Subject: Reception robot for our visitor desks

Hello,

We run front desks in office buildings, clinics and schools. We want a humanoid reception robot with a touchscreen on its chest. It greets visitors, takes their temperature from about a metre away without touching them, and shows them the way. We would take 50 a year and can pay about 8,000 dollars each.

Our visitor pages are laid out for a 10.1 inch screen. Its centre should sit between 0.85 and 1.1 m above the floor. With its arms down the robot must be under 1.6 m tall and pass between posts 600 mm apart. Its base may be up to 600 mm long, and two people must be able to lift it, so 45 kg at most.

It works indoors on hard floors. It should travel at 0.7 m/s or more, cross 10 mm door sills, and climb 1:12 ramps and stay parked on them with the power off. It must notice people and steps. How it gets about is up to you. We expect seven hours on duty from a 24 V battery, at about 50 W while it stands at the desk.

Both arms should wave, point and hand over a leaflet or small gift of up to 200 g, with a reach of at least 450 mm from the shoulder.

Visitors, children included, will touch it. A 40 N push at shoulder height must not tip it, and a 20 N pull on the hand of a hanging arm must do no damage. Where arms or head close on the body, a finger needs at least 10 mm of room. An emergency stop has to take power from everything that moves, while the screen stays on.

Please tell us which of these you can't meet.

Kind regards,
Facilities purchasing

# The design

**What has to move, and what only has to look human**

The brief asks for gestures and travel, not for walking. Walking legs would need at least six more strong drives and would still have to balance with the power off. At 8,000 dollars they are out. I fix the legs and put the robot on a wheeled base shaped like a pair of shoes. Five axes in each arm let it wave, point and turn a palm up. Two in the neck let it face a visitor and aim the thermometers.

I plan for 38 kg. The base carries the battery, the wheels and most of the electronics, which keeps the weight low. I estimate the centre of mass 440 mm up and 47 to 59 mm ahead of the neck axis, to be confirmed by weighing.

**Crossing a sill without losing grip**

Two 140 mm hub motors drive the base. A gear motor beside each wheel would add a gearbox, a coupling and separate wheel bearings. Three swivel castors on rigid mounts, one under the nose and two behind, keep it from pitching.

If the wheels were rigid too, a 10 mm sill under the nose castor would lift them 10 × 254/402 = 6.3 mm, and the robot would stop. So each motor hangs on a trailing arm that rests on a rubber pad on level floor. When a castor climbs, a coil spring pushes the wheel down by up to 9.5 mm. It gives about 51 N at the wheel: 9.9 N/mm × 11 mm × 42/90.

Each wheel is rated 4 N m, so two give 2 × 4/0.07 = 114 N. A 1:12 ramp asks 38 × 9.81 × 0.083 = 31 N. The spring-applied brakes, 2 N m each, hold 57 N with the power off.

Backward is the worst direction for a push. With the rear castors swung forward, the support ends 131 mm behind the centre of mass, so its weight holds it down with 38 × 9.81 × 0.131 = 49 N m at first. But the wheel springs help it to lean back, by 2.6 degrees until the wheels leave the floor, which brings the centre of mass 20 mm nearer to that edge. The 41 N m that are left bear a slow push of about 40 N at the shoulder, with no margin.

**A skeleton inside a skin**

Load-bearing shells would put every push through screws in plastic. Instead, two 35 × 2 mm steel tubes run from a 6 mm steel chassis to a hip plate, and a folded frame of 3 mm S355 stands on that. A 40 N sideways push gives at most 40 × 0.934/2 = 18.7 N m in each tube at its cable ports. About 600 mm³ of section modulus is left there, so the stress is 31 MPa, and about 3 × 31 = 93 at the edges of the ports, against a yield of 235.

The price and the volume settle the skin. There are 35 different shells. Even at 3,000 dollars a mould, injection moulding would add 35 × 3,000/50 = 2,100 dollars to each robot in the first year. I have them sintered in PA12, sanded and painted, with walls of mostly 2.2 to 3 mm. Sintering also lets me grow screw wells, ribs and sensor seats inside them.

The base cover is large and open below, so one forming tool pays. It is vacuum formed from ABS, which asks for sides that draw in upward and openings that are routed afterwards. The lidar dome is therefore a separate piece. The small nose panels and eye parts are printed in resin.

Brackets are laser-cut and bent, which needs no tooling. Bends scatter, so the forks that grip a servo at both ends are made 0.5 mm too wide, and a shim picked from 0.1 to 0.9 mm fills the gap. Housings and shafts are turned from aluminium 6061. The neck gears are hobbed, steel on brass.

**Arms that people will pull**

From shoulder to fingertip is 197 + 114 + 128 + 61 = 500 mm. I allow 1.25 kg for shoulder and upper arm and 0.4 kg for forearm and hand. Held level with 0.2 kg in the hand, the arm needs (1.25 × 0.10 + 0.4 × 0.32 + 0.2 × 0.44) × 9.81 = 3.35 N m at the shoulder.

Serial bus servos with built-in encoders fit the price; robot joints with precision reducers don't. A servo placed directly on the pitch axis would carry the arm's bending and block the way for cables. I put it lower in the torso and drive a hollow shaft through a 3:1 belt. The shaft runs in two 6805 bearings 39 mm apart. The belt rates this axis at 6 N m. A pin with its own bearing takes the belt's pull off the servo.

The roll servo drives directly and is rated 3.5 N m, so it is nearly fully used when the arm is held out sideways. Elbow and arm twist need (0.4 × 0.12 + 0.2 × 0.24) × 9.81 = 0.94 N m of their 1.5. The forearm twist has 0.4 N m. A gift held 100 mm off its axis asks 0.2.

Both twist axes run on two bearings, so that their servos give only torque. At the wrist these are 15.2 mm apart. A 20 N pull at the knuckles, 150 mm beyond the lower one, puts about 220 N on it.

The pitch axis turns 226 degrees, which is 678 at the servo, so one encoder reading can fit two arm angles. A cam and an inductive switch tell them apart, and hard stops exclude a third.

When the arm hangs, 12 mm stay free in the armpit: the arm's inner face is scalloped and the drum behind it is a closed saddle. A guard that turns with the arm closes the window round the shoulder yoke.

**Aiming the forehead**

The neck turns on another hollow shaft, through 30 and 57 teeth. Its 184 degrees between stops are 350 at the servo, within one turn, so no home switch is needed. It has 2.7 N m rated. The nod servo has 1.5 N m; even a 1.3 kg head whose centre lay 100 mm level with the axis would ask 1.3.

The head tips 16 degrees up and 8 down. From a metre away a level thermometer can then point at foreheads between about 1.20 and 1.67 m high. Children and tall visitors fall outside that, so two more look out of the same window, tilted 20 degrees up and down.

**Power that can be cut in half**

24 V × 20 Ah = 480 Wh, which is 9.6 hours at 50 W. The pack holds 28 cells of 5 Ah, seven in series and four abreast. Two relays in series feed the wheel driver and the servo converter, and each coil runs through its own contact of the stop button on the back. A small second converter keeps the computers, sensors and screen on. Lidar, ultrasonic pairs and three floor sensors watch for people and steps.

Servo power runs up the left leg tube, logic power and data up the right. Three leads pass through each shoulder shaft and hang in loops at the joints, so that nothing shows outside.

**Building it and getting back in**

The chassis gets its wheels, leg posts, battery and boards first, then the cover is lowered over the tubes. Shins, pelvis, hip plate and torso frame follow, then the arms as finished units, the chest and back, and the head. For service, the shins and six skirt screws come off and the cover slides up. Four screws open the torso. The ears pull off, and four more free the face.

**Check against the brief**

- Price: not costed, so the 8,000 dollars aren't shown; parts and labour must be added up before release. Sintered shells, one forming tool, bent sheet and bus servos serve it at 50 a year.
- Screen: met, 10.1 inch, centre at 954 mm.
- Height: met, about 1,415 mm with the chin raised.
- Width: met, 498 mm over hanging arms.
- Base length: met, 516 mm over the charging socket. The larger rear castors, set further back, reach about 366 + 134 + 2 × 22 + 33 = 577 mm when they swing back, if their trail stays 22 mm. That, and a skirt that clears them, are to be checked against the 600 mm.
- Mass: met by estimate, 38 kg, and about 39 with the longer base.
- Speed: met, 0.8 m/s against 0.7: the hub motors' 655 degrees a second are 1.82 turns of 0.44 m.
- Ramp: drive and brake forces suffice; grip at the ramp's foot is to be tested, backward too. There the longer base, with castors 192 mm before and 260 mm behind the wheels, lifts these by 192/12 × 260/452 = 9.2 of their 9.5 mm.
- 10 mm sill: missed from rest, where I expect the rear castors to climb only 8 mm. Rolling over it is to be tested. Rear castors of 65 mm, on taller mounts and with room to swivel past chassis and skirt, should climb 8 × 65/50 = 10.4 mm, which is so close that they are to be tested from rest too.
- Seven hours: met, 9.6 hours standing at 50 W, and 480/60 = 8 at 60 W, driving and gesturing. A 15 Ah pack would give 7.2 and six, with no room for ageing. Aged to 80% of its capacity, the 20 Ah pack still gives 7.7 hours standing, but only 6.4 at 60 W. If it drives and gestures all day, the pack must be changed at 7 × 60/480 = 88%.
- Reach: met, 500 mm.
- 200 g: not shown at the shoulder roll, which needs 3.35 of its 3.5 N m on estimated masses. The arm must be weighed, and lightened or given a stronger roll servo if it asks more. The other drives bear it. The fingers are fixed, so a gift has to lie on the upturned palm; handing it over is to be tested.
- 40 N push: missed if sudden, else to be tested. The estimate is 40 N backward for a slow push, with no margin, and less for a sudden one. The rear castors must touch the floor 50 mm further back, on a longer base: 38 × 9.81 × (0.181 − 0.016)/1.033 = 60 N. Whether that also bears a sudden 40 N is to be tested.
- 20 N pull: missed at the belt. The bearings hold: at the wrist 220 N against a static rating of about 800, at the arm twist 20 × 295/12.1 = 490 N against about 2,300. The elbow sees 20 × 0.242 = 4.8 N m against a stall torque of 4.4, and the shoulder's belt and roll servo 20 × 0.439 = 8.8 N m against their rated 6 and 3.5, so the belt and the gears of elbow and roll are to be tested. The elbow gives way: held to 3 N m by a current limit, it bends forward at 3/0.242 = 12 N. A backward pull must land on its new hard stop. The belt falls short: one of 15 mm bears 6 × 15/9 = 10 N m, but its pulleys are 6 mm wider, and room for them beside the neck's servo has still to be found.
- Finger room: 12 mm at armpit, chin and nape while the controller keeps roll and nod in range, but not shown there without power; missed where hands and forearms close on the body. Only the controller keeps the hands off thigh, chest and face; that and the fold of the elbow are to be tested. Roll, arm twist, elbow and nod need hard stops that keep 10 mm free without power too, at angles still to be worked out. A bent forearm can then hardly turn inward, so waving and handing over must be checked between those stops.
- Temperature at a metre: missed only for toddlers whose forehead is below 0.8 m; the lower thermometer must tilt further, unless the buyer, still to be asked, lets them stand further back. To be tested for the rest. The level thermometer alone would miss all below 1.20 and above 1.67 m. The two tilted ones reach 1.34 − tan 28° = 0.8 m and 1.39 + tan 36° = 2.1 m.
- Noticing people and steps: to be tested.
- Emergency stop: met for wheels, arms and head, and the screen stays on. Missed for the lidar, whose rotor keeps turning: a relay in the stop loop must cut its supply too. The arms have no brakes, so they sink slowly through their gears, with 3.35/0.44 = 7.6 N at the hand. That stays open: it needs the hard stops above, and brakes in the arms if the buyer, who hasn't been asked yet, wants no sinking.

**Next**

1. Draw in the longer base with its new rear castors, the hard stops, the wider belt and the lidar's relay. The model below lacks them.
2. Push and pull a prototype, and run the other tests named above. The model isn't released before.

design.py (build123d, millimetres) builds the pieces and their assembly, and ends with product, the parts list, where each made piece names the folder of its shop programs. Its other words: bodies: what moves as one, the first standing still; joins: how the copies of a body hold; joints: a tree, each at 0 in the pose drawn; flexible: thin and springy; stops: copies that meet at the end of a range; couples: gears, screws, belts and cables; rolls: how it runs on the floor; springs: their two ends; cables: drawn only; order: each copy with the way it comes from, and how far; show: about six seconds of the product at work; along: threaded on before the wire is fixed; yearly: how many are made in a year; spec: the ratings, loads, sizes and flows of such a product; drives: what moves each axis; tools: tool points with their payload. Part 1 of 5:

FILE: design.py
"""Humanoid reception robot with chest screen: hub-motor base, fixed legs, two five-axis arms and a two-axis neck."""

import math
from functools import cache
from types import SimpleNamespace as Sizes

from build123d import *

# The robot faces -y and its left is +x. The neck stands on the z axis.

# ---------------------------------------------------------------- axes and pose
AXLE_Y, AXLE_Z, TRACK = -126, 70, 364
SHOULDER_X, SHOULDER_Y, SHOULDER_Z = 205, 6, 1033
UPPER_ARM, FOREARM = 197, 114  # shoulder to elbow, elbow to the turning seam
NOD_Z = 1220
LEFT, RIGHT = 1, -1
SIDES = (LEFT, RIGHT)
ARM_AXES = ("shoulder pitch", "shoulder roll", "arm twist", "elbow", "forearm twist")
ARM_RANGES = ((-43, 183), (0, 90), (-135, 60), (0, 100), (-90, 120))  # from the hanging arm; forward and outward count plus
ARM_POSE = {LEFT: (71, 6, -68, 25, 9), RIGHT: (130, 2, -54, 20, -17)}
TURN_RANGE, NOD_RANGE = 92, (-16, 8)  # up and down: chin and nape stay 12 mm from the collar
# Shoulder pitch and neck turn end at hard stops, so that no hand can push them past the reach of their encoders. The controller stays 2 degrees inside.
HEAD_TURN, HEAD_NOD = 35, -7

# ---------------------------------------------------------------- skin
WALL, SHELL_WALL, THIN_WALL, BASE_WALL = 3, 2.4, 2.2, 2.8
SEAM, BOND, GROOVE, GROOVE_DEPTH = 0.4, 0.1, 2, 1  # gap between shells, glue line, width of the seams at knee and groin, depth of the chin line

# Base: half of the plan at the skirt, from nose to tail; rows of (z, half width, toe, notch, tail)
BASE_PLAN = ((27, -350), (58, -363), (98, -365), (134, -353), (160, -324), (174, -280), (182, -220), (189, -140), (195, -60), (197, 0), (198, 55), (198, 102), (194, 128), (179, 141), (144, 145), (80, 145))
BASE_WAIST, SKIRT_Z = -60, 52
BASE_ROWS = ((50, 198, -365, -337, 145), (88, 196, -355, -327, 142), (114, 194, -331, -294, 138), (134, 190, -292, -236, 131), (149, 180, -241, -178, 119), (159, 161, -188, -140, 99), (163, 128, -130, -105, 66))
DECK_Z = BASE_ROWS[-1][0]
# All other rows: (z, half width, front, back, fullness, middle x)
ARCH_ROWS = ((49, 37, -84, 84, 5, 175), (70, 36, -83, 83, 5, 175), (100, 35, -77, 77, 4.5, 175), (125, 33, -62, 62, 4, 175), (140, 30, -44, 44, 3.5, 174), (148, 24, -26, 26, 3, 172), (152, 13, -11, 11, 2.5, 168))
ARCH_OPENING_R, ARCH_BLEND = 62, 10
LIDAR_Y, PEDESTAL_Z, LIDAR_HOLE = -187, 164, 82
PEDESTAL_FLARE = ((63, PEDESTAL_Z), (74, 140), (106, 106))  # radius, z
DOME_R, DOME_Z, DOME_HEIGHT = 59, 181, 42
NOSE_PANEL = ((26, 78), (34, 93), (62, 109), (103, 117), (137, 114), (156, 99), (162, 80), (158, 69), (143, 66), (95, 66), (45, 67), (30, 70))  # x, z
PANEL_T = 1.2

KNEE_Z, LEG_X, LEG_Y, ANKLE_HOLE = 404, 71, -45, 44
SHIN_ROWS = ((DECK_Z + 0.6, 42, -94, 4, 2.2, 71), (200, 45, -104, -2, 2.2, 71), (250, 48, -119, -8, 2.2, 72), (320, 51, -137, -15, 2.2, 71), (370, 52, -146, -20, 2.2, 70), (KNEE_Z - GROOVE / 2, 52, -148, -21, 2.2, 70))
THIGH_ROWS = ((KNEE_Z + GROOVE / 2, 53, -148, -20, 2.2, 70), (440, 59, -145, -2, 2.2, 73), (490, 64, -135, 23, 2.2, 77), (560, 68, -115, 52, 2.2, 84), (630, 69, -94, 72, 2.3, 89), (680, 69, -82, 80, 2.5, 88), (725, 66, -72, 76, 2.6, 84), (770, 60, -58, 62, 2.6, 80))
CROTCH_Z, GROIN_ANGLE, CROTCH_R = 650, 41, 55
HIP_ROWS = ((642, 90, -62, 50, 2.5), (660, 125, -79, 72, 2.6), (695, 150, -88, 84, 2.7), (725, 151, -88, 86, 2.7), (758, 144, -84, 83, 2.6), (785, 135, -72, 77, 2.6), (810, 122, -56, 66, 2.5), (825, 108, -42, 56, 2.5))
WAIST_Z = 862
BELLY_ROWS = ((735, 80, -70, 50, 2.2), (758, 104, -84, 62, 2.2), (785, 118, -94, 70, 2.3), (810, 125, -99, 75, 2.4), (WAIST_Z - SEAM, 134, -104, 86, 2.5))
NAVEL_Z, NAVEL_Y, NAVEL_W, NAVEL_H, NAVEL_SLOPE = 798, -90, 37, 33, 25
PINHOLE_Z, PINHOLE_D = 855, 2.5
CHEST_TOP, CHEST_HALF = 1148, 146
CHEST_ROWS = ((WAIST_Z, 134, -104, 86, 2.5), (900, 143, -108, 93, 2.5), (950, 156, -116, 100, 2.5), (1010, 165, -129, 106, 2.5), (1050, 166, -134, 106, 2.5), (1080, 164, -122, 101, 2.5),
              (1105, 157, -100, 90, 2.5), (1120, 139, -82, 80, 2.4), (1131, 106, -72, 73, 2.2), (1140, 82, -68, 69, 2.1), (CHEST_TOP - SEAM, 67, -65, 65, 2))
NECKLINE, NECKLINE_R, NECKLINE_DEPTH = ((0, -121, 1082), (40, -114, 1088), (74, -91, 1107), (92, -51, 1128), (96, 14, 1134)), 8, 2
SCREEN_Z, SCREEN_Y, SCREEN_W, SCREEN_H = 954, -115, 219, 140
SURROUND_W, SURROUND_TOP, SURROUND_Y, SURROUND_BOW = 250, 1038, -123, 14
SONAR_D, SONAR_PITCH = 16, 26
CHEST_SONAR, SONAR_SPLAY, BELLY_SONAR = (99, -113, 1055), 25, (0, -84, 749)
PRESENCE_AT, PRESENCE_D = (0, -133, 1051), 18
SPEAKER_AT, SPEAKER_W, SPEAKER_H, GRILLE_PITCH, GRILLE_HOLE = (130, -20, 906), 36, 58, 5, 2.2

# Head: heights from the nod axis
HEAD_ROWS = ((-35, 46, -54, 46, 2.2), (-27, 64, -77, 63, 2.4), (-12, 80, -95, 82, 2.7), (5, 90, -105, 96, 3), (30, 95, -114, 106, 3.1), (65, 96, -117, 110, 3.2), (100, 93, -116, 108, 3.2),
             (130, 84, -115, 98, 3.2), (150, 72, -111, 84, 3.1), (165, 59, -96, 68, 2.9), (176, 50, -72, 52, 2.8), (182, 40, -48, 36, 2.8))
HEAD_SPLIT = -8
CROWN_LINE = ((-130, 197), (-36, 103), (14, 103), (125, 150))  # y, z
CREST_ROWS = ((166, 51, -72, 54, 3), (178, 48, -68, 50, 3), (182, 46, -65, 47, 3), (184, 42, -60, 42, 3))
EYE_AT, EYE_W, EYE_H, EYE_RIM, EYE_SPLAY, IRIS_D = (47, -112, 62), 55, 74, 6, 12, 33
EAR_Z, EAR_R, EAR_X = 64, 52, 111
WINDOW_AT, WINDOW_W, WINDOW_H = (0, -114, 139), 74, 18
CAMERA_D, THERMOMETER_D = 12, 8
THERMOMETERS = ((-24, 0, 0, 0), (18.5, -3, 20, 4.5), (30.5, 3, -20, 4.5))  # x and height in the window, tilt downward, and how deep it is sunk
MOUTH_Z, MOUTH_W, MOUTH_H = 1, 32, 10
CHIN_LINE, CHIN_LINE_R = ((0, -83, -23), (17, -85, -21), (35, -90, -12), (52, -87, -8), (66, -72, -9), (75, -48, -12), (76, -24, -15), (75, 0, -17)), 3
THROAT_W, THROAT_Y, THROAT_CORNER = 84, (-61, 76), (32, 20)  # front and back
COLLAR_R, COLLAR_HEIGHT = 67, 19
SLEEVE_PROFILE = ((42, 0), (37, 16), (29, 33))  # radius, height over the collar

# Arm: heights from the shoulder, from the elbow, and from the forearm's seam
RING_R, RING_NOSE_R, RING_LENGTH = 83, 70, 15
DRUM_PROFILE = ((-50, 60), (-22, 58), (2, 53), (24, 43))  # x, radius
DRUM_SPLIT, DRUM_END, CAP_CORNER, ARM_WAY_R = -14, -24, 24, 42
# Under the shoulder the arm's inner face is scalloped and the drum is a closed saddle, so that a finger's room stays between them when the arm hangs
FINGER_ROOM, ARMPIT_X, ARMPIT_Z, ARMPIT_R = 12, -32, (-1, -25, -75, -135), 20
UPPER_ROWS = ((-173, 37, -37, 37, 2, 0), (-140, 39, -40, 40, 2.1, 1), (-95, 42, -42, 42, 2.1, 2), (-45, 41, -41, 41, 2.1, 1), (0, 40, -40, 40, 2, 0), (16, 37, -37, 37, 2, 0), (28, 29, -29, 29, 2, 0), (36, 18, -18, 18, 2, 0), (39, 9, -9, 9, 2, 0))
MOUTH_LIP_R = 29
BALL_R, BAND_HALF = 34, 17
FOREARM_ROWS = ((-FOREARM + SEAM, 29, -29, 29, 2), (-90, 30, -30, 30, 2), (-55, 33, -33, 33, 2), (-35, 35, -35, 35, 2), (-17, 36, -36, 36, 2))
SCOOP_AT, SCOOP_SIZE = (-39, -22), (25, 38)
DIMPLE_D, DIMPLE_Z, DIMPLE_ANGLE = 5, (-46, -102), 44
CUFF_ROWS = ((-108, 39, -41, 41, 2), (-80, 36, -38, 38, 2), (-45, 31, -32, 32, 2), (-20, 29, -30, 30, 2), (0, 29, -29, 29, 2))
CUFF_LENGTH, CUFF_SLANT, CUFF_POINT, CUFF_SCREW_ANGLE = 87, 20, -40, 40
KNUCKLE_Z, RIDGE_Z, RIDGE_H = -128, (-117, -107), 1.2  # the ridge crosses the back of the hand
PALM_ROWS = ((KNUCKLE_Z, 11, -35, 39, 4), (-118, 12, -35, 38, 3.6), (-102, 14, -34, 35, 3), (-88, 14, -31, 31, 3), (-70, 13, -27, 27, 3))
FINGER_D, FINGER_GROOVES = 15.5, 5
FINGERS = ((-24, -5, 57), (-7, 0, 61), (10, 6, 61), (27, 14, 56))  # y at the knuckle, spread, length
THUMB_AT, THUMB_SWING, THUMB_LENGTH = (-5, -23, -101), (-42, 18), 44
THUMB_BALL, THUMB_COLLAR = (9, 19), (19, 3)  # distance from its root, and thickness
PALM_SCREWS = [(y, KNUCKLE_Z + 7) for y in (-13, 2, 17)]

# ---------------------------------------------------------------- inside
CLEAR, FINE, COARSE = {2: 2.4, 2.5: 2.9, 3: 3.4, 4: 4.5, 5: 5.5, 6: 6.6, 2.9: 3.3, 3.9: 4.4}, {2.5: 2.7, 4: 4.3}, {2: 2.6, 3: 3.6}  # ISO 273
PITCH = {2: 0.4, 2.5: 0.45, 3: 0.5, 4: 0.7, 5: 0.8, 6: 1, 10: 1.5, 12: 1.75}  # ISO 261
PILOT = {2.9: 2.3, 3.9: 3.1}  # for thread-forming screws in PA12
LEAD_IN, SLIP, SEAT_GRIP, JOURNAL_PLAY = 0.5, 0.2, 0.014, 0.014  # bearing seats are N7; journals are g6, and slide in by hand
BEARINGS = {"6805": (25, 37, 7, 28.8), "6804": (20, 32, 7, 23.8), "6802": (15, 24, 5, 17.9), "686": (6, 13, 5, 8.2)}  # bore, outside, width, inner ring

# Bus servos: the output is the z axis, the long end points to +x
LARGE = Sizes(length=58.5, width=33.5, height=44, horn_d=28, horn_t=4, pilot=8, pcd=20, thread=3, rear_disc=True, face=((22, 11), (37.5, 11)), side=[(x, z) for x in (6, 32) for z in (-12, 12)])
STANDARD = Sizes(length=42, width=24, height=32, horn_d=22, horn_t=5, pilot=8, pcd=14, thread=2.5, rear_disc=True, face=((12, 8.5), (26.5, 8.5)), side=[(14, 0), (25, 0)])
SMALL = Sizes(length=30, width=16, height=26, horn_d=17, horn_t=5, pilot=6, pcd=10, thread=2, rear_disc=False, face=((10.5, 5.5), (19.5, 5.5)), side=[])
SERVO_SOCKET = (2, 6)  # along and across: two on each side, or on the end of a large case
SERVO_TAPS, HORN_RECESS, HORN_SPIGOT = 7, 2, 1.5  # depth of the tapped holes in a case, of the pilot in a horn, and of what centres in it
SHIM_T, CASE_PLAY = 0.5, 0.2  # a fork is so much wider than horn and rear disc, and a bracket than the case

CHASSIS_Z, CHASSIS_T, CHASSIS_BEND, EDGE_BREAK = 52, 6, 7, 0.3  # the last: chamfer of its cut edges, which is milled but not drawn
FLOOR_Z = CHASSIS_Z + CHASSIS_T
COVER_SCREW_Y, COVER_SCREW_Z, TAB_W = (-228, -18, 94), 70, 16
WHEEL_BAY_X, TAIL_Y, NOSE_Y = 156, 124, -330
TAIL_W, TAIL_T, TAIL_FOOT, TAIL_FACE, TAIL_TOP, TAIL_GAP = 84, 3, 38, 142, 102, 1.5  # the socket bracket's face lies flush in a notch of the skirt
TAIL_HOLE_Z, SWITCH_X, SOCKET_X = 84, -18, 20
TAIL_BEND_Y = TAIL_FACE - 2 * TAIL_T
TAIL_SCREWS = [(x, TAIL_Y - 16) for x in (-32, 32)]
# Three rigid castors, one under the nose and two behind, keep the robot from pitching. Each drive wheel hangs on a trailing arm, which on a level floor
# bears on a rubber pad. Where a castor climbs a 12 mm sill or a 1:12 ramp, a spring lowers the wheel by up to 9.5 mm, so that it keeps its grip.
TYRE_W, RIM_R, AXLE_D, AXLE_FLAT, BRAKE_D = 40, 57, 12, 1, 56
CASTOR_D, CASTOR_W, CASTOR_H, CASTOR_TRAIL, CASTOR_HEAD, CASTOR_STEM, CASTOR_STEM_L = 50, 18, 70, 22, 36, 10, 15
CASTOR_CUP, CASTOR_T, CASTOR_KING, CASTOR_HUB, CASTOR_AXLE = 4, 2, 12, 22, 6
NOSE_CASTOR_Y, REAR_CASTOR, CASTOR_BAY_R = -296, (132, 106), 32
OUTRIGGER_W, OUTRIGGER_H, OUTRIGGER_TIP, OUTRIGGER_STEP, OUTRIGGER_HEEL = 25, 30, 15, -35, -77
OUTRIGGER_SCREWS = [(x, 0) for x in (-45, -68)]
PIVOT_X, PIVOT_Y, PIVOT_Z, PIVOT_D, BUSH_D, BUSH_L, BUSH_FLANGE = 128, -216, 36, 8, 12, 12, 2
PIVOT_T, PIVOT_W, PIVOT_L, JIG_HOLES, JIG_HOLE_D = 3, 34, 52, [(0, y) for y in (-16, 16)], 8
SWING_PLAY, SWING_RANGE, SWING_TOP, SWING_SOLE, SWING_KNEE, RISER_W, OVER_AXLE = 0.8, 6, 11, 10, 9, 28, 18
SWING_W = PIVOT_W - 2 * BUSH_FLANGE - SWING_PLAY  # the end play keeps the arm free in a bracket that is bent narrow
SWING_AXLE, AXLE_SCREW_X = (AXLE_Y - PIVOT_Y, AXLE_Z - PIVOT_Z), 7  # y and z from the pivot
RISER_BAY, BRAKE_BAY = (102, (-17, 22)), (143, (-31, 34))  # notches in the chassis: inner edge, and ends from the axle
BUMPER, BUMPER_REACH = (20, 16, CHASSIS_Z - PIVOT_Z - SWING_TOP), 59
SPRING_D, SPRING_WIRE, SPRING_COILS, SPRING_FREE, SPRING_FITTED = 16, 2, 6, 33, 22  # 51 N at the wheel, 30 N when it is right down
SPRING_REACH, SPRING_POCKET = 42, 17
SPRING_SEAT = CHASSIS_Z - PIVOT_Z - SPRING_FITTED
FLOOR_SENSOR, FLOOR_SENSOR_EARS, FLOOR_SENSOR_TILT = (20, 11, 16), [(x, 0) for x in (-14.5, 14.5)], 25
FLOOR_SENSORS = {"left floor": (90, -316, 0), "right floor": (-90, -316, 0), "rear floor": (0, 90, 180)}  # x, y, turn
BATTERY, BATTERY_Y, STRAP_T, STRAP_W, STRAP_FOOT, STRAP_LIP = (220, 84, 76), 38, 1.5, 50, 20, (160, 11)
STRAP_PLAY, PAD, PAD_SQUEEZED = 0.8, (180, 50, 3), 2
LIDAR_D, LIDAR_H, LIDAR_PCD, POST_L, POST_PCD, LIDAR_PLATE_D, LIDAR_PLATE_T = 76, 41, 56, 80, 98, 112, 3
DOME_POST_R, DOME_POST_ANGLES, DOME_POST_D = 50, (30, 70, 110, 150), 11
UNITS = {"Wheel driver": (60, 120, 32), "Motion computer": (54, 84, 26), "Converter": (44, 84, 30), "Logic converter": (44, 64, 24), "Main computer": (72, 84, 14)}
UNIT_SPOTS = (("Wheel driver", -82, -222), ("Motion computer", 0, -62), ("Converter", 156, 10), ("Logic converter", -156, 0))
UNIT_SOCKETS = {  # the face, and the two other coordinates
    "Wheel driver": {"supply": ("+z", 0, 20), "bus": ("+z", 14, 46), "left": ("+y", 14, 12), "right": ("+z", -14, 46)},
    "Motion computer": {"right floor": ("+z", -16, -34), "lidar": ("+z", 0, -34), "left floor": ("+z", 16, -34), "bus": ("+z", -16, -20), "power board": ("+z", 16, -20),
                        "supply": ("+z", -16, -6), "network": ("+z", 0, 17), "rear floor": ("+z", 0, 34)},
    "Converter": {"in": ("+z", 0, -24), "out": ("-y", 0, 19)},
    "Logic converter": {"in": ("+z", 0, -14), "base": ("+z", 7, 21), "torso": ("-y", 0, 15)},
    "Main computer": {"supply": ("+y", -19, 6), "network": ("+y", -6, 6), "hub": ("+y", 8, 6), "screen": ("-y", -19, 6), "microphones": ("-y", -6, 6), "camera": ("-y", 10, 6),
                      "left": ("+x", 20, 6), "right": ("-x", 20, 6)}}
SOCKET, POWER_SOCKET, SOCKET_DEPTH = (8, 7), (16, 8.5), 3  # the second is an XT60
POWER_SOCKETS = {("Wheel driver", "supply"), ("Converter", "in"), ("Converter", "out")}
BOARD_T, STANDOFF_L, STUD_L = 1.6, 8, 6
POWER_BOARD, POWER_AT = (88, 140), (102, -230)
POWER_PLUGS = {"battery": (-22, 63), "switch": (-22, 33), "charger": (8, 63), "logic": (33, 52), "stop": (22, 30), "computer": (39, -2), "left brake": (39, -38), "right brake": (39, -50),
               "wheels": (-24, -64), "servos": (2, -64)}
HUB_BOARD, HUB_AT, HIP_PORTS = (98, 100), (0, -27), [(x, -85) for x in (-30, 30)]
HUB_PLUGS = {"supply": (18, -20), "logic": (-42, -33), "computer supply": (-42, -19), "right elbow": (-35, 13), "right twist": (-17.5, 13), "nod": (0, 13), "left twist": (17.5, 13), "left elbow": (35, 13),
             "right lift": (-35, 35), "right roll": (-17.5, 35), "turn": (0, 35), "left roll": (17.5, 35), "left lift": (35, 35), "right home": (-27, 45), "left home": (27, 45),
             "right sonar": (-34.5, -44), "head": (-22, -44), "belly sonar": (-9.5, -44), "presence": (1, -44), "wake": (10, -44), "computer": (22, -44), "left sonar": (34.5, -44)}
LIGHT_Y, LIGHT_OUTLINE, LIGHT_HOLES = -84, ((22, -4), (44, 12), (66, 34), (66, 96)), ((-34, 17), (34, 17), (0, 88))
LIGHT_PLUGS = {"hub": (0, 30), "thermometer 1": (0, 74), "thermometer 2": (14, 74), "thermometer 3": (28, 74), "left iris": (10, 56), "right iris": (-10, 56)}

FOOT, FOOT_T, FOOT_HOLES = 70, 6, 52
TUBE_D, TUBE_WALL, TUBE_PORT, TUBE_PORT_Z, PORT_BUSH_L = 35, 2, 19, 41, 5.3
PLUG_HEAD, PLUG_SPIGOT, PLUG_BORE = 12, 10, 19  # ports and bore pass an XT60 or RJ45 plug on its lead
PLUG_THREAD, PLUG_PITCH, PLUG_STUD = 25, 1.5, 19
HIP_NUT, HIP_WASHER = (40, 10.5), (25.6, 36, 2.5)  # a GUK 25 self-locking nut, on a serrated conical spring washer
HIP_Z, HIP_T, HIP_BORE = 846, 4, 11
TUBE_L = HIP_Z - PLUG_HEAD - FLOOR_Z
THIGH_PINS, THIGH_PIN_D = [(100, y) for y in (-10, 45)], 6
HIP_OUTLINE = ((45, -94), (100, -66), (122, -22), (122, 14), (92, 60), (40, 75))
PELVIS_SCREWS = ((113, -6), (-113, -6), (0, -86), (0, 68))
CALF_HALF, CLAMP_GAP, SADDLE_Z, SADDLE_H, KNEE_GAP = 30, 1, (200, 360), 12, 0.8
CALF_SCREWS = [(LEG_X + x, z) for x in (-23.5, 23.5) for z in SADDLE_Z]
HATCH_W, HATCH_H, HATCH_Y, HATCH_Z = 96, 70, 66, 745
HATCH_SCREWS = [(x, HATCH_Z) for x in (-40, 40)]

FRAME_T, FRAME_Y, FRAME_X = 3, 54, 99  # the last two: inner faces of back and sides
FRAME_FOOT_W, FRAME_FOOT_L, FRAME_DECK_W, FRAME_SIDE_TOP, FRAME_REACH = 20, 72, 84, 1072, 82
FRAME_SCREWS = [(x, y) for x in (-85, 85) for y in (-14, 12, 38)]
SHELL_SCREWS = [(x, z) for x in (-86, 86) for z in (872, 1084)]
COMPUTER_Z, STOP_AT = 950, (0, 102, 1045)
FRAME_SLOTS_Z, FRAME_SLOT, SETTING = (878, 1020), (70, 20), 3  # the last: length of the slots that set belts and gears
SCREEN, CLAMP_T = (230, 150, 7), 2
SONAR_PLAY = 0.6  # takes up the scatter of a pair's pitch; the glue fills it
CLAMP_SPOTS = [(x, s * (SCREEN[1] / 2 + 6)) for x in (-45, 45) for s in (-1, 1)]

HOUSING_D, HOUSING_L, HOUSING_PILOT_D, HOUSING_PILOT_L, HOUSING_PCD, HOUSING_THREAD_L = 58, 44, 41, 2, 49, 9
SHAFT_BORE, SHAFT_NECK, SHAFT_FLANGE_D, SHAFT_FLANGE_T, SHAFT_PCD, SHAFT_THREAD_L = 14, 4, 34, 8, 22, 7.5
KEY, KEY_L, KEY_IN, KEY_OVER, SPACER_COLLAR = 5, 25, 3, 2.3, 32.4  # DIN 6885 B; depth of the keyway in the shaft, and in the hub
CABLE_HOLE = 13
CLIPS = {"6805": (23.9, 1.3, 1.2), "6804": (19, 1.3, 1.2), "6802": (14.3, 1.1, 1)}  # DIN 471, for the shaft of each bearing: the groove's diameter and width, the clip's thickness
CLIP_EYES = {"6805": (4.4, 3, 2, 4, 4.2), "6804": (4, 2.6, 2, 4, 3.6), "6802": (3.6, 2.2, 1.7, 3.4, 3.3)}  # height of the lugs, width of the back, plier hole, width of a lug, gap
CLIP_GROOVE_D, CLIP_GROOVE_W, CLIP_T = CLIPS["6805"]
HUB_L, HUB_D, HUB_BOSS, HUB_NOSE, SHAFT_END = 26, 38, 6, 1.5, 4.5
BELT_PITCH, BELT_L, BELT_W, PULLEY_W, PULLEY_TEETH = 3, 360, 9, 13, (30, 90)  # HTD 3M
MODULE, GEAR_TEETH, GEAR_W, BACKLASH, PINION_BORE, GEAR_SCREW_Z = 1, (30, 57), 8, 0.1, 4, 14  # from stop to stop the neck's servo turns 350 degrees, within one turn of the encoder
PIN_D, PIN_FLANGE_D, PIN_FLANGE_T, PIN_WASHER_T, PIN_SCREWS = 10, 40, 3, 1.6, [(y, -9) for y in (-9, 9)]
# One reading of a lift servo fits two arm angles 120 degrees apart. The home cam tells them apart at rest: it covers its switch from 70 degrees of pitch upward.
CAM_T, CAM_R, CAM_PITCH, HOME_GAP, HOME_D, HOME_L, HOME_NUT = 3, 32, (70, 190), 1, 8, 30, (13, 4)
STACK_L = HUB_L + CAM_T  # pulley and home cam, or gear and stop finger
# A shoulder's stop: the head of a screw in its pulley runs between two in the frame's side. The neck's: a keyed finger meets the ends of two posts.
STOP_R, STOP_HEAD_D, STOP_THREAD_L = 36, 7, 10
STOP_FINGER, STOP_POST_X, STOP_POST_L = (52, 14.6), 46, 45
FRAME_DECK_Z = CHEST_TOP - HOUSING_L - FRAME_T
BEARING_X = CHEST_HALF - HOUSING_L - HOUSING_PILOT_L  # inner end of a shoulder's bearings
GEAR_Z = CHEST_TOP - HOUSING_L - HOUSING_PILOT_L - HUB_L
NECK_Z = CHEST_TOP + SHAFT_NECK + SHAFT_FLANGE_T

YOKE_T, YOKE_W, YOKE_WEB = 3, 24, 54
YOKE_X = CHEST_HALF + SHAFT_NECK + SHAFT_FLANGE_T - SHOULDER_X
DRUM_SCREWS = [(y, z) for y in (-12, 12) for z in (-21, 21)]
YOKE_WAY = (YOKE_W / 2 + 3, -YOKE_W / 2 - 5)  # the window in the upper arm reaches so far out and down
GUARD_HALF, GUARD_SIDE_T, GUARD_SLOT, GUARD_FOOT_W, GUARD_FOOT_T = 25.2, 1.8, 11, 34, 2.5
LINK_T, LINK_W, LINK_Z = 3, 46, -135
BRACKET_T, FORK_W, ELBOW_WEB_Z, FORK_Z = 2, 22, 36, -68
FORK_SCREW, CLINCH_HOLE, TONGUE_T, COVER_PIN = (-5, -40), 4.2, 2, 6
# Each twist shaft runs in two bearings: its shoulder takes a push, and a circlip on a picked shim ring takes a pull. The servo's horn is left without its
# centre screw and slides on its spline, so that the servo gives only torque.
TWIST = Sizes(bearing="6804", d=48, recess_d=35, recess=5.3, length=24.4, screw=3, thread_l=7, pcd=41.6, angle=62, horn=2, shaft=24, bore=4, shim=24, servo=STANDARD)
WRIST = Sizes(bearing="6802", d=36, recess_d=28.4, recess=5.8, length=26, screw=2, thread_l=5, pcd=32.2, angle=60, horn=3, shaft=26, bore=3.3, shim=18, servo=SMALL)
WRIST_WAY_D, SCOOP_NOTCH = WRIST.d + 1, (14, 24)  # the forearm slides on over the wrist housing; where that way breaks through the scoop, a notch leaves a blunt lip
ARM_SHELL_SCREWS = ((30, -80), (-30, -141), (32, -141))
WRIST_HUB_D, WRIST_FLOOR, WRIST_PILOT_L, WRIST_DOG, WRIST_THREAD_L, WRIST_SCREW_Z = 24, 6, 1.5, (4, 2.4), 8, -68
HEAD_FORK_T, HEAD_WEB_Z, HEAD_PAD_Y, HEAD_PAD_SCREWS = 3, 38, 44, [(x, 58) for x in (-10, 10)]
FACE_SCREWS = [(x, z) for x in (-78, 78) for z in (12, 88)]
MIC_D, MIC_Z, MIC_PCD = 64, 168, 54


# ---------------------------------------------------------------- sculpted bodies

def graded(rows, count):
    """Rows at even steps, on curves that pass through the given ones and never overshoot them."""
    steps = [math.hypot(b[0] - a[0], max(abs(v - u) for u, v in zip(a[1:], b[1:]))) for a, b in zip(rows, rows[1:])]
    rates = [[(v - u) / h for u, v in zip(a, b)] for a, b, h in zip(rows, rows[1:], steps)]
    slopes = [rates[0], *([2 * p * q / (p + q) if p * q > 0 else 0 for p, q in zip(a, b)] for a, b in zip(rates, rates[1:])), rates[-1]]
    out = []
    for i in range(count):
        s, k = i * sum(steps) / (count - 1), 0
        while k < len(steps) - 1 and s > steps[k]:
            s, k = s - steps[k], k + 1
        t, h = s / steps[k], steps[k]
        out.append([(1 + 2 * t) * (1 - t) ** 2 * a + t * (1 - t) ** 2 * h * p + t * t * (3 - 2 * t) * b + t * t * (t - 1) * h * q
                    for a, b, p, q in zip(rows[k], rows[k + 1], slopes[k], slopes[k + 1])])
    return out


def oval(z, half, front, back, fullness=2.0, x=0.0):
    """Points round a level section, anticlockwise from its back. Fullness 2 is an ellipse, 4 nearly square."""
    ring = []
    for k in range(24):
        c, s = math.cos(math.radians(90 + 15 * k)), math.sin(math.radians(90 + 15 * k))
        r = (abs(c) ** fullness + abs(s) ** fullness) ** (-1 / fullness)
        ring.append(Vector(x + half * r * c, (front + back) / 2 + (back - front) / 2 * r * s, z))
    return ring


def shoes(z, half, toe, notch, tail):
    """Points round a level section of the base: its plan at the skirt, drawn in to these sizes."""
    _, half_0, toe_0, _, tail_0 = BASE_ROWS[0]
    side = [(x * half / half_0, BASE_WAIST + (y - BASE_WAIST) * ((toe if y < BASE_WAIST else tail) - BASE_WAIST) / ((toe_0 if y < BASE_WAIST else tail_0) - BASE_WAIST))
            for x, y in BASE_PLAN]
    side[0] = (side[0][0], (notch + side[1][1]) / 2)
    return [Vector(x, y, z) for x, y in [(0, tail), *((-x, y) for x, y in reversed(side)), (0, notch), *side]]


@cache
def body(rows, wall=0.0, ends=(-1, -1), section=oval, count=20):
    """A smooth solid through level sections. With a wall, the room inside; ends: how far its floor and roof lie inside the first and last row."""
    rings = [section(*row) for row in graded(rows, count)]
    lengths = [0.0]
    for a, b in zip(rings[0], rings[0][1:] + rings[0][:1]):
        lengths.append(lengths[-1] + (1 if section is oval else math.sqrt((b - a).length)))
    if wall:
        rooms = []
        for i, ring in enumerate(rings):
            below, above = rings[max(i - 1, 0)], rings[min(i + 1, count - 1)]
            room = []
            for k, point in enumerate(ring):
                along = (ring[(k + 1) % len(ring)] - point).normalized() + (point - ring[k - 1]).normalized()
                inner = point - along.cross(above[k] - below[k]).normalized() * wall
                room.append(Vector(inner.X, inner.Y, {0: point.Z + ends[0], count - 1: point.Z - ends[1]}.get(i, inner.Z)))
            rooms.append(room)
        rings = rooms
    return Solid.make_loft([Wire([Edge.make_spline(ring, periodic=True, parameters=lengths)]) for ring in rings])


# ---------------------------------------------------------------- features

BOTTOM, TOP = (Align.CENTER, Align.CENTER, Align.MIN), (Align.CENTER, Align.CENTER, Align.MAX)
ORIGIN = [(0, 0)]


def circle_of(pcd, count=4, start=45):
    return [(pcd / 2 * math.cos(a), pcd / 2 * math.sin(a)) for a in (math.radians(start + 360 * k / count) for k in range(count))]


def corners(x, y, at=(0, 0)):
    return [(at[0] + i * x / 2, at[1] + j * y / 2) for i in (-1, 1) for j in (-1, 1)]


def level(z, up=1):
    """The level plane at z, seen from above or below. Its x is the piece's."""
    return Plane((0, 0, z), (1, 0, 0), (0, 0, up))


def spots(axis, at, out, points):
    """Places on the plane square to an axis, facing out (1 or -1) along it. points: the two other coordinates, in the order x, y, z."""
    k = "xyz".index(axis)
    turn = {"x": Rot(0, 90 * out, 0), "y": Rot(-90 * out, 0, 0), "z": Rot(90 - 90 * out, 0, 0)}[axis]
    return [Pos(*p[:k], at, *p[k:]) * turn for p in points]


def holes(places, d, depth):
    """Holes into the faces at these places."""
    with Locations(*places):
        Cylinder(d / 2, depth, align=TOP, mode=Mode.SUBTRACT)


def tapped(places, size, depth):
    """Blind threads, drilled three pitches deeper."""
    holes(places, size - PITCH[size], depth + 3 * PITCH[size])
    holes(places, size, depth)


def bosses(places, d, height, mode=Mode.ADD):
    with Locations(*places):
        Cylinder(d / 2, height, align=BOTTOM, mode=mode)


def block(x, y, z, mode=Mode.ADD):
    """A box between two values on each axis."""
    with Locations((sum(x) / 2, sum(y) / 2, sum(z) / 2)):
        Box(abs(x[1] - x[0]), abs(y[1] - y[0]), abs(z[1] - z[0]), mode=mode)


def turned(profile):
    """A solid of revolution about z, from (radius, z) points."""
    with BuildPart() as part:
        with BuildSketch(Plane.XZ):
            Polygon(*(profile if sum(a[0] * b[1] - a[1] * b[0] for a, b in zip(profile, [*profile[1:], profile[0]])) > 0 else profile[::-1]), align=None)
        revolve(axis=Axis.Z)
    return part.part


def flange(at, heading, width, length, t, radius, angle=90):
    """A bend and its leg, on the edge of a sheet that lies on z = 0. It starts at a point, heading so many degrees from +x; a minus angle folds down."""
    way = 1 if angle > 0 else -1
    centre = Vector(0, t + radius if angle > 0 else -radius)
    arm = lambda r, part: centre + Vector(0, -way * r).rotate(Axis.Z, angle * part)
    leg = Vector(length, 0).rotate(Axis.Z, angle)
    with BuildPart() as part:
        with BuildSketch(Plane.XZ):
            with BuildLine():
                for r in (radius, radius + t):
                    ThreePointArc(arm(r, 0), arm(r, 0.5), arm(r, 1))
                Line(arm(radius, 0), arm(radius + t, 0))
                Polyline(arm(radius, 1), arm(radius, 1) + leg, arm(radius + t, 1) + leg, arm(radius + t, 1))
            make_face()
        extrude(amount=width / 2, both=True)
    return Pos(*at) * Rot(0, 0, heading) * part.part


def fork(inner, width, height, t, round_end=False):
    """A U of sheet: its web lies on z = 0, its cheeks stand across x."""
    with BuildPart() as part:
        Box(inner - 2 * t, width, t, align=BOTTOM)
        for side in SIDES:
            add(flange((side * (inner / 2 - t), 0), 90 - 90 * side, width, height - 2 * t, t, t))
        fillet(part.edges().filter_by(Axis.X).group_by(Axis.Z)[-1], width / 2 - 1 if round_end else 3)
    return part.part


def groove(line, form, radius, depth=GROOVE_DEPTH):
    """The cutter of a round groove that follows a line over a body, from the middle plane to both sides."""
    skin = max(form.faces(), key=lambda face: face.area)
    course = Edge.make_spline([Vector(p) for p in [*((-x, y, z) for x, y, z in reversed(line[1:])), *line]])
    points = [skin.closest_points(course @ (k / 40))[0] for k in range(41)]
    with BuildPart() as cutter:
        with BuildLine():
            path = Spline(*[p + skin.normal_at(p) * (radius - depth) for p in points])
        along, out = path % 0, skin.normal_at(points[0])
        with BuildSketch(Plane(path @ 0, along.cross(out).cross(along), along)):
            Circle(radius)
        sweep()
    return cutter.part


# ---------------------------------------------------------------- base

@cache
def base_form(wall=0.0):
    """Deck, wheel arches and lidar pedestal as one body; with a wall, the room under them."""
    with BuildPart() as pedestal:
        with BuildSketch(Plane.XZ) as section:
            with BuildLine():
                flares = [ThreePointArc(*[(side * r, z) for r, z in PEDESTAL_FLARE]) for side in SIDES]
                for end in (0, 1):
                    Line(flares[0] @ end, flares[1] @ end)
            make_face()
            fillet(section.vertices().group_by(Axis.Y)[-1], 8)
            if wall:
                offset(amount=-wall)
            split(bisect_by=Plane.YZ)
        revolve(axis=Axis.Z)
    with BuildPart() as form:
        add(body(BASE_ROWS, wall, (-1, wall), shoes, 26))
        add([Pos(0, AXLE_Y) * Rot(0, 0, turn) * body(ARCH_ROWS, wall, (-1, wall), count=18) for turn in (0, 180)])
        fillet([e for e in form.edges(Select.NEW) if e.bounding_box().max.Z > AXLE_Z], ARCH_BLEND + wall)
        add(Pos(0, LIDAR_Y) * pedestal.part)
    return form.part


@cache
def cover_seats():
    """Where the side screws pass the inner face of the skirt, facing out."""
    skirt = max(body(BASE_ROWS, BASE_WALL, (-1, BASE_WALL), shoes, 26).faces(), key=lambda face: face.area)
    seats = []
    for y in COVER_SCREW_Y:
        at, out = max(skirt.find_intersection_points(Axis((0, y, COVER_SCREW_Z), (1, 0, 0))), key=lambda hit: hit[0].X)
        seats += [Plane((side * at.X, at.Y, at.Z), z_dir=(side * out.X, out.Y, out.Z)) for side in SIDES]
    return seats


DOME_POSTS = [(DOME_POST_R * math.cos(math.radians(a)), DOME_POST_R * math.sin(math.radians(a))) for a in DOME_POST_ANGLES]
TAIL_HOLES = [(x, TAIL_HOLE_Z) for x in (SWITCH_X, SOCKET_X)]


def tail_notch():
    """For the socket bracket. It is open below, so that the cover lifts off past switch and socket"""
    with BuildSketch(mode=Mode.PRIVATE) as notch:
        with Locations((0, TAIL_TOP + TAIL_GAP)):
            RectangleRounded(TAIL_W + 2 * TAIL_GAP, TAIL_TOP - SKIRT_Z + 12, 5 + TAIL_GAP, align=(Align.CENTER, Align.MAX))
    return notch.sketch


def make_base_cover():
    with BuildPart() as cover:
        add(base_form())
        add(base_form(BASE_WALL), mode=Mode.SUBTRACT)
        block((-300, 300), (-400, 200), (0, SKIRT_Z), Mode.SUBTRACT)
        for side in SIDES:
            with BuildSketch(Plane.YZ.offset(side * TRACK / 2)):
                with Locations((AXLE_Y, AXLE_Z / 2)):
                    SlotCenterToCenter(AXLE_Z, 2 * ARCH_OPENING_R, rotation=90)
            extrude(amount=side * 40, mode=Mode.SUBTRACT)
        holes(spots("z", DOME_Z, 1, [(side * LEG_X, LEG_Y) for side in SIDES]), ANKLE_HOLE, 30)
        holes([Pos(0, LIDAR_Y, DOME_Z)], LIDAR_HOLE, 30)
        holes(spots("z", DOME_Z, 1, [(x, LIDAR_Y + y) for x, y in DOME_POSTS]), CLEAR[3.9], 30)
        holes([seat.offset(5).location for seat in cover_seats()], CLEAR[4], 10)
        extrude(Plane.XZ.offset(-TAIL_Y) * tail_notch(), amount=-30, mode=Mode.SUBTRACT)
    return cover.part


@cache
def make_nose_panel_left():
    with BuildPart() as panel:
        with BuildSketch(Plane.XZ.offset(250)):
            with BuildLine():
                Spline(*NOSE_PANEL, periodic=True)
            make_face()
        extrude(amount=150, dir=(0, -1, 0))
        add(body(BASE_ROWS, -BOND - PANEL_T, (-1, -BOND - PANEL_T), shoes, 26), mode=Mode.INTERSECT)
        add(body(BASE_ROWS, -BOND, (-1, -BOND), shoes, 26), mode=Mode.SUBTRACT)
    return panel.part


def make_nose_panel_right():
    return mirror(make_nose_panel_left(), Plane.YZ)


def make_lidar_dome():
    """Its posts stand behind the lidar, and run up into the wall."""
    def cap(wall):
        with BuildPart() as solid:
            with BuildSketch(Plane.XZ):
                Ellipse(DOME_R - wall, DOME_HEIGHT - wall)
                Rectangle(DOME_R + 1, DOME_HEIGHT + 1, align=Align.MIN, mode=Mode.INTERSECT)
            revolve(axis=Axis.Z)
        return solid.part

    feet = spots("z", PEDESTAL_Z - DOME_Z, 1, DOME_POSTS)
    with BuildPart() as room:
        add(cap(WALL))
        bosses(feet, DOME_POST_D, 2 * DOME_HEIGHT, Mode.SUBTRACT)
        for angle in DOME_POST_ANGLES:  # a web from each post to the rim
            with Locations(Rot(0, 0, angle) * Pos(DOME_R - WALL, 0)):
                Box(2 * (DOME_R - WALL - DOME_POST_R), DOME_POST_D - WALL, 2 * DOME_HEIGHT, mode=Mode.SUBTRACT)
    with BuildPart() as dome:
        add(cap(0))
        add(room.part, mode=Mode.SUBTRACT)
        holes([Pos(0, 0, DOME_HEIGHT + 1)], 3, 6)
        bosses(feet, DOME_POST_D, DOME_Z - PEDESTAL_Z)
        bosses(feet, PILOT[3.9], 15, Mode.SUBTRACT)
    return dome.part


def unit_holes(name):
    width, length, _ = UNITS[name]
    return corners(width - 12, length + 10)


def board_holes(size, at=(0, 0)):
    return corners(size[0] - 10, size[1] - 10, at)


def moved(points, at):
    return [(at[0] + x, at[1] + y) for x, y in points]


STRAP_SCREWS = corners(BATTERY[0] + 2 * STRAP_T + STRAP_FOOT + 5, STRAP_W - 20, (0, BATTERY_Y))
PIVOT_PLACES = [Pos(side * PIVOT_X, PIVOT_Y, PIVOT_Z) for side in SIDES]
OUTRIGGER_PLACES = [Pos(0, NOSE_CASTOR_Y, FLOOR_Z) * Rot(0, 0, -90), *(Pos(side * REAR_CASTOR[0], REAR_CASTOR[1], FLOOR_Z) * Rot(0, 0, 90 - 90 * side) for side in SIDES)]
FLOOR_SENSOR_PLACES = [Pos(x, y, FLOOR_Z) * Rot(0, 0, turn) for x, y, turn in FLOOR_SENSORS.values()]
FOOT_SCREWS = [p for side in SIDES for p in corners(FOOT_HOLES, FOOT_HOLES, (side * LEG_X, LEG_Y))]
LIDAR_POSTS = moved(circle_of(POST_PCD), (0, LIDAR_Y))
UNIT_SCREWS = [p for name, *at in UNIT_SPOTS for p in moved(unit_holes(name), at)]


def in_plan(places, points):
    return [tuple((place * Pos(*p)).position)[:2] for place in places for p in points]


def make_chassis():
    """Steel plate; six tabs lean against the cover's skirt. Pins in the jig holes place the pivot brackets for welding, and a bar through both lines them up. Air comes in round the castors."""
    t, bend = CHASSIS_T, CHASSIS_BEND
    tabs, roots = [], []
    for seat in cover_seats():
        out = Vector(seat.z_dir.X, seat.z_dir.Y).normalized()
        lean = math.asin(seat.z_dir.Z)
        back = (t + bend + SLIP - (COVER_SCREW_Z - FLOOR_Z - bend) * math.sin(lean)) / math.cos(lean)
        root = Vector(seat.origin.X, seat.origin.Y) - out * back
        tabs.append(flange(root, math.degrees(math.atan2(out.Y, out.X)), TAB_W, COVER_SCREW_Z - FLOOR_Z - bend + 12, t, bend, 90 + math.degrees(lean)))
        along = Vector(-out.Y, out.X) * TAB_W / 2
        if seat.origin.X > 0:
            roots.append([tuple(root - along)[:2], tuple(root + along)[:2]])
    half = [(120, NOSE_Y), (150, NOSE_Y + 26), *roots[0], (WHEEL_BAY_X, AXLE_Y - 84), (WHEEL_BAY_X, AXLE_Y + 78), (roots[1][0][0] - 2, AXLE_Y + 82),
            *roots[1], *roots[2], (REAR_CASTOR[0] + CASTOR_BAY_R + 4, REAR_CASTOR[1] + 6), (REAR_CASTOR[0], REAR_CASTOR[1] + 6), (REAR_CASTOR[0], TAIL_Y)]
    with BuildPart() as chassis:
        with BuildSketch():
            Polygon(*half, *[(-x, y) for x, y in reversed(half)], align=None)
            with Locations((0, NOSE_Y)):
                SlotCenterToCenter(2 * (NOSE_CASTOR_Y - NOSE_Y), 2 * CASTOR_BAY_R, rotation=90, mode=Mode.SUBTRACT)
            with Locations(*in_plan(OUTRIGGER_PLACES[1:], ORIGIN)):
                Circle(CASTOR_BAY_R, mode=Mode.SUBTRACT)
            for x, (front, back) in (RISER_BAY, BRAKE_BAY):
                with Locations(*[(side * WHEEL_BAY_X, AXLE_Y + (front + back) / 2) for side in SIDES]):
                    RectangleRounded(2 * (WHEEL_BAY_X - x), back - front, 3, mode=Mode.SUBTRACT)
            with Locations(*in_plan(FLOOR_SENSOR_PLACES, ORIGIN)):
                RectangleRounded(FLOOR_SENSOR[0] + 1, FLOOR_SENSOR[1] + 1, 1, mode=Mode.SUBTRACT)
        extrude(amount=t)
        add(tabs)
        holes([Pos(0, 0, -CHASSIS_Z) * seat.location for seat in cover_seats()], 4, t + 1)
        for points, d in ((FOOT_SCREWS + in_plan(OUTRIGGER_PLACES, OUTRIGGER_SCREWS), 6), (TAIL_SCREWS, 5), (in_plan(PIVOT_PLACES, JIG_HOLES), JIG_HOLE_D), (STRAP_SCREWS + LIDAR_POSTS, 4),
                          (UNIT_SCREWS + board_holes(POWER_BOARD, POWER_AT) + in_plan(FLOOR_SENSOR_PLACES, FLOOR_SENSOR_EARS), 3)):
            holes(spots("z", t, 1, points), d, t)
    return chassis.part


def make_socket_bracket():
    """An angle for main switch and charging socket; its bend starts at y = 0."""
    t, height = TAIL_T, TAIL_HOLE_Z - FLOOR_Z
    with BuildPart() as bracket:
        block((-TAIL_W / 2, TAIL_W / 2), (-TAIL_FOOT, 0), (0, t))
        add(flange((0, 0), 90, TAIL_W, TAIL_TOP - FLOOR_Z - 2 * t, t, t))
        fillet(bracket.edges().filter_by(Axis.Y).group_by(Axis.Z)[-1] + bracket.edges().filter_by(Axis.Z).group_by(Axis.Y)[0], 5)
        holes(spots("z", t, 1, moved(TAIL_SCREWS, (0, -TAIL_BEND_Y))), CLEAR[5], t)
        for x, d in ((SWITCH_X, 22.3), (SOCKET_X, 16.2)):  # 22 mm panel hole; GX16
            holes(spots("y", 2 * t, 1, [(x, height)]), d, t)
    return bracket.part


def make_pivot_bracket():
    """Lies on its back; it hangs under the chassis."""
    inner, height = PIVOT_W, CHASSIS_Z - PIVOT_Z
    with BuildPart() as bracket:
        add(fork(inner, PIVOT_L, height + SWING_SOLE, PIVOT_T))
        holes(spots("z", PIVOT_T, 1, JIG_HOLES), JIG_HOLE_D, PIVOT_T)
        holes(spots("x", inner, 1, [(0, height)]), PIVOT_D, 2 * inner)
    return bracket.part


RISER_TOP = SWING_AXLE[1] + OVER_AXLE
AXLE_SCREWS = [(side * AXLE_SCREW_X, SWING_AXLE[0]) for side in SIDES]


def swing_arm_side():
    """About the pivot. The riser passes through the chassis to the axle; the heel meets the bracket when the wheel is right down."""
    tilt = math.radians(SWING_RANGE)
    heel = round((CHASSIS_Z - PIVOT_T - PIVOT_Z - SWING_TOP * math.cos(tilt)) / math.sin(tilt), 1)
    front, back = SWING_AXLE[0] - RISER_W / 2, SWING_AXLE[0] + RISER_W / 2
    with BuildSketch() as side:
        Polygon((-heel, -SWING_SOLE), (back, -SWING_SOLE), (back, RISER_TOP), (front, RISER_TOP), (front, SWING_TOP), (-heel, SWING_TOP), align=None)
        fillet([side.vertices().sort_by_distance(knee)[0] for knee in ((-heel, -SWING_SOLE), (back, -SWING_SOLE), (front, SWING_TOP))], SWING_KNEE)
        fillet(side.vertices().group_by(Axis.Y)[-1], 3)
    return side.sketch


def make_swing_arm():
    """Carries a hub motor by its axle, which comes in from either side. The wheel spring stands in its pocket."""
    with BuildPart() as arm:
        extrude(Plane.YZ * swing_arm_side(), amount=SWING_W / 2, both=True)
        holes(spots("x", SWING_W / 2, 1, ORIGIN), BUSH_D, SWING_W)
        holes(spots("x", SWING_W / 2, 1, [SWING_AXLE]), AXLE_D, SWING_W)
        chamfer([e for e in arm.edges().filter_by(GeomType.CIRCLE) if e.is_closed], LEAD_IN)
        holes([Pos(0, SPRING_REACH, SWING_TOP)], SPRING_POCKET, SWING_TOP - SPRING_SEAT)
        holes(spots("z", RISER_TOP, 1, AXLE_SCREWS), 6, OVER_AXLE)
    return arm.part


def make_outrigger():
    """Reaches from the chassis over a castor, whose stem is the z axis."""
    sides = (-OUTRIGGER_W / 2, OUTRIGGER_W / 2)
    with BuildPart() as part:
        block((OUTRIGGER_HEEL, OUTRIGGER_TIP), sides, (0, OUTRIGGER_H))
        block((OUTRIGGER_STEP, OUTRIGGER_TIP), sides, (0, CASTOR_H - FLOOR_Z), Mode.SUBTRACT)
        holes([Pos(0, 0, OUTRIGGER_H)], CASTOR_STEM, OUTRIGGER_H)
        holes(spots("z", OUTRIGGER_H, 1, OUTRIGGER_SCREWS), CLEAR[6], OUTRIGGER_H)
    return part.part


def make_wheel_spring():
    return turned([(SPRING_D / 2 - SPRING_WIRE, 0), (SPRING_D / 2, 0), (SPRING_D / 2, SPRING_FITTED), (SPRING_D / 2 - SPRING_WIRE, SPRING_FITTED)])

def make_battery_strap():
    """Lies on its back: the crown is on z = 0."""
    t, height = STRAP_T, BATTERY[2] + PAD_SQUEEZED
    span, depth = (size + 2 * STRAP_PLAY - 2 * t for size in BATTERY[:2])
    with BuildPart() as strap:
        with BuildSketch() as crown:
            Rectangle(span, depth)
            chamfer(crown.vertices(), (depth - STRAP_W) / 2)
        extrude(amount=t)
        for side in SIDES:
            add(flange((0, side * depth / 2), 90 * side, *STRAP_LIP, t, t))
            add(flange((side * span / 2, 0), 90 - 90 * side, STRAP_W, height - 3 * t, t, t))
            add(Pos(side * (span / 2 + 2 * t), 0, height - t) * Rot(0, -90 * side, 0) * flange((0, 0), 90 - 90 * side, STRAP_W, STRAP_FOOT - 2 * t, t, t, -90))
        holes(spots("z", height + t, 1, moved(STRAP_SCREWS, (0, -BATTERY_Y))), CLEAR[4], t)
    return strap.part


def make_lidar_plate():
    with BuildPart() as plate:
        with BuildSketch():
            Circle(LIDAR_PLATE_D / 2)
            Circle(12, mode=Mode.SUBTRACT)
        extrude(amount=LIDAR_PLATE_T)
        holes(spots("z", LIDAR_PLATE_T, 1, circle_of(POST_PCD)), CLEAR[4], LIDAR_PLATE_T)
        holes(spots("z", LIDAR_PLATE_T, 1, circle_of(LIDAR_PCD)), CLEAR[3], LIDAR_PLATE_T)
    return plate.part


def rectangle(x, y):
    return [(x / 2, -y / 2), (x / 2, y / 2), (-x / 2, y / 2), (-x / 2, -y / 2)]


def bare_board(outline, points):
    with BuildPart() as board:
        with BuildSketch() as edge:
            Polygon(*outline, align=None)
            fillet(edge.vertices(), 3)
        extrude(amount=BOARD_T)
        holes(spots("z", BOARD_T, 1, points), 3.2, BOARD_T)
    return board.part


def make_power_board():
    return bare_board(rectangle(*POWER_BOARD), board_holes(POWER_BOARD))


# ---------------------------------------------------------------- legs and pelvis

def make_leg_foot():
    """The tube stands in its bore, flush below."""
    with BuildPart() as foot:
        with BuildSketch():
            RectangleRounded(FOOT, FOOT, 8)
            Circle((TUBE_D + SLIP) / 2, mode=Mode.SUBTRACT)
        extrude(amount=FOOT_T)
        holes(spots("z", FOOT_T, 1, corners(FOOT_HOLES, FOOT_HOLES)), CLEAR[6], FOOT_T)
    return foot.part


def make_leg_tube():
    with BuildPart() as tube:
        with BuildSketch():
            Circle(TUBE_D / 2)
            Circle(TUBE_D / 2 - TUBE_WALL, mode=Mode.SUBTRACT)
        extrude(amount=TUBE_L)
        holes(spots("x", TUBE_D / 2, 1, [(0, TUBE_PORT_Z)]), TUBE_PORT, TUBE_D)
    return tube.part


def make_leg_plug():
    """Its threaded stud centres in the hip plate, at whatever angle it was welded in. The plate bears on the bare steel of its shoulder."""
    r, spigot, stud, bore, top, c = TUBE_D / 2, TUBE_D / 2 - TUBE_WALL - SLIP / 2, PLUG_THREAD / 2, PLUG_BORE / 2, PLUG_HEAD + PLUG_STUD, LEAD_IN
    return turned([(bore + 4, -PLUG_SPIGOT), (spigot - c, -PLUG_SPIGOT), (spigot, c - PLUG_SPIGOT), (spigot, 0), (r, 0), (r, PLUG_HEAD - c), (r - c, PLUG_HEAD), (stud, PLUG_HEAD),
                   (stud, top - 1), (stud - 1, top), (bore + 1, top), (bore, top - 1), (bore, 4 - PLUG_SPIGOT)])


def make_hip_plate():
    with BuildPart() as plate:
        with BuildSketch() as outline:
            Polygon(*HIP_OUTLINE, *[(-x, y) for x, y in reversed(HIP_OUTLINE)], align=None)
            fillet(outline.vertices(), 25)
        extrude(amount=HIP_T)
        legs = [(side * LEG_X, LEG_Y) for side in SIDES]
        for points, d in ((legs, PLUG_THREAD + SLIP), (HIP_PORTS, HIP_BORE), (PELVIS_SCREWS, CLEAR[3.9]), (FRAME_SCREWS, 4), (board_holes(HUB_BOARD, HUB_AT), 3)):
            holes(spots("z", HIP_T, 1, points), d, HIP_T)
    return plate.part


def groin(gap=0.0):
    """All that lies above the seam between pelvis and thighs."""
    slant = math.radians(GROIN_ANGLE)
    tip = CROTCH_Z + CROTCH_R - (CROTCH_R + gap) / math.cos(slant)
    with BuildPart() as wedge:
        with BuildSketch(Plane.XZ) as front:
            Polygon((0, tip), (200, tip + 200 * math.tan(slant)), (200, 900), (-200, 900), (-200, tip + 200 * math.tan(slant)), align=None)
            fillet(front.vertices().sort_by(Axis.Y)[0], CROTCH_R + gap)
        extrude(amount=200, both=True)
    return wedge.part


def thigh_pins(side, depth):
    """Where the pins of a thigh stand, so far under the seam."""
    slant = math.radians(GROIN_ANGLE)
    return [Pos(side * x, y, CROTCH_Z + CROTCH_R - CROTCH_R / math.cos(slant) + x * math.tan(slant) - depth) for x, y in THIGH_PINS]


KNEE_PAD = (94, 116)


def knee_pad(z, height):
    _, _, front, back, _, x = THIGH_ROWS[0]
    with BuildPart() as pad:
        with BuildSketch(level(z)):
            with Locations((x, (front + back) / 2)):
                Ellipse(KNEE_PAD[0] / 2 + 2, KNEE_PAD[1] / 2 + 2)
        extrude(amount=height)
    return pad.part


@cache
def lower_leg():
    """Shin and calf as one shell, with two saddles round the leg tube."""
    with BuildPart() as room:
        add(body(SHIN_ROWS, SHELL_WALL, (SHELL_WALL, SHELL_WALL), count=12))
        for z in SADDLE_Z:
            heights = (z - SADDLE_H / 2, z + SADDLE_H / 2)
            block((LEG_X - CALF_HALF + 1, LEG_X + CALF_HALF - 1), (LEG_Y - TUBE_D / 2 - 5, 20), heights, Mode.SUBTRACT)
            block((0, 2 * LEG_X), (LEG_Y - 13, LEG_Y - 1), heights, Mode.SUBTRACT)
    with BuildPart() as leg:
        add(body(SHIN_ROWS, count=12))
        fillet(leg.edges().sort_by(Axis.Z)[-1], 2)
        add(knee_pad(KNEE_Z - GROOVE / 2, GROOVE - KNEE_GAP))
        add(room.part, mode=Mode.SUBTRACT)
        holes([Pos(LEG_X, LEG_Y, KNEE_Z + 5)], TUBE_D, KNEE_Z)
        holes([Pos(LEG_X, LEG_Y, z) for z in (KNEE_Z + 1, DECK_Z + 7)], TUBE_D + 1, 8)  # only the saddles grip
    return leg.part


def calf_zone(grow, gap, mode):
    block((LEG_X - CALF_HALF - grow, LEG_X + CALF_HALF + grow), (LEG_Y + gap, 50), (DECK_Z - 5, KNEE_Z + 5), mode)


@cache
def make_shin_left():
    """Open behind, so that it comes off the leg tube forward."""
    with BuildPart() as shin:
        add(lower_leg())
        calf_zone(SEAM / 2, -CLAMP_GAP / 2, Mode.SUBTRACT)
        holes(spots("y", LEG_Y - CLAMP_GAP / 2, 1, CALF_SCREWS), PILOT[2.9], 11)
    return shin.part


@cache
def make_calf_left():
    """Closes the shin; its four screws clamp both on the leg tube."""
    seats = spots("y", LEG_Y + CLAMP_GAP / 2, 1, CALF_SCREWS)
    with BuildPart() as calf:
        add(lower_leg())
        calf_zone(-SEAM / 2, CLAMP_GAP / 2, Mode.INTERSECT)
        bosses(seats, CLEAR[2.9], 5, Mode.SUBTRACT)
        bosses([seat * Pos(0, 0, 4) for seat in seats], 6.5, 60, Mode.SUBTRACT)
    return calf.part


@cache
def make_thigh_left():
    with BuildPart() as room:
        add(body(THIGH_ROWS, SHELL_WALL, (SHELL_WALL, -1), count=14))
        add(groin(GROOVE + SHELL_WALL), mode=Mode.SUBTRACT)
    with BuildPart() as collar:
        bosses([Pos(LEG_X, LEG_Y, CROTCH_Z)], TUBE_D + 12, 100)
        add(groin(GROOVE + 1), mode=Mode.INTERSECT)
        add(groin(BOND), mode=Mode.SUBTRACT)
    with BuildPart() as thigh:
        add(body(THIGH_ROWS, count=14))
        fillet(thigh.edges().sort_by(Axis.Z)[0], 2)
        add(groin(GROOVE), mode=Mode.SUBTRACT)
        add(collar.part)
        add(room.part, mode=Mode.SUBTRACT)
        holes([Pos(LEG_X, LEG_Y, HIP_Z)], TUBE_D + 0.6, HIP_Z)
        bosses(thigh_pins(LEFT, 7), THIGH_PIN_D, 18)  # they locate it on the pelvis while the glue sets
        chamfer([e for pin in thigh_pins(LEFT, -11) for e in thigh.edges().filter_by(GeomType.CIRCLE) if (e.arc_center - pin.position).length < 0.1], 1)
    return thigh.part


def make_shin_right():
    return mirror(make_shin_left(), Plane.YZ)
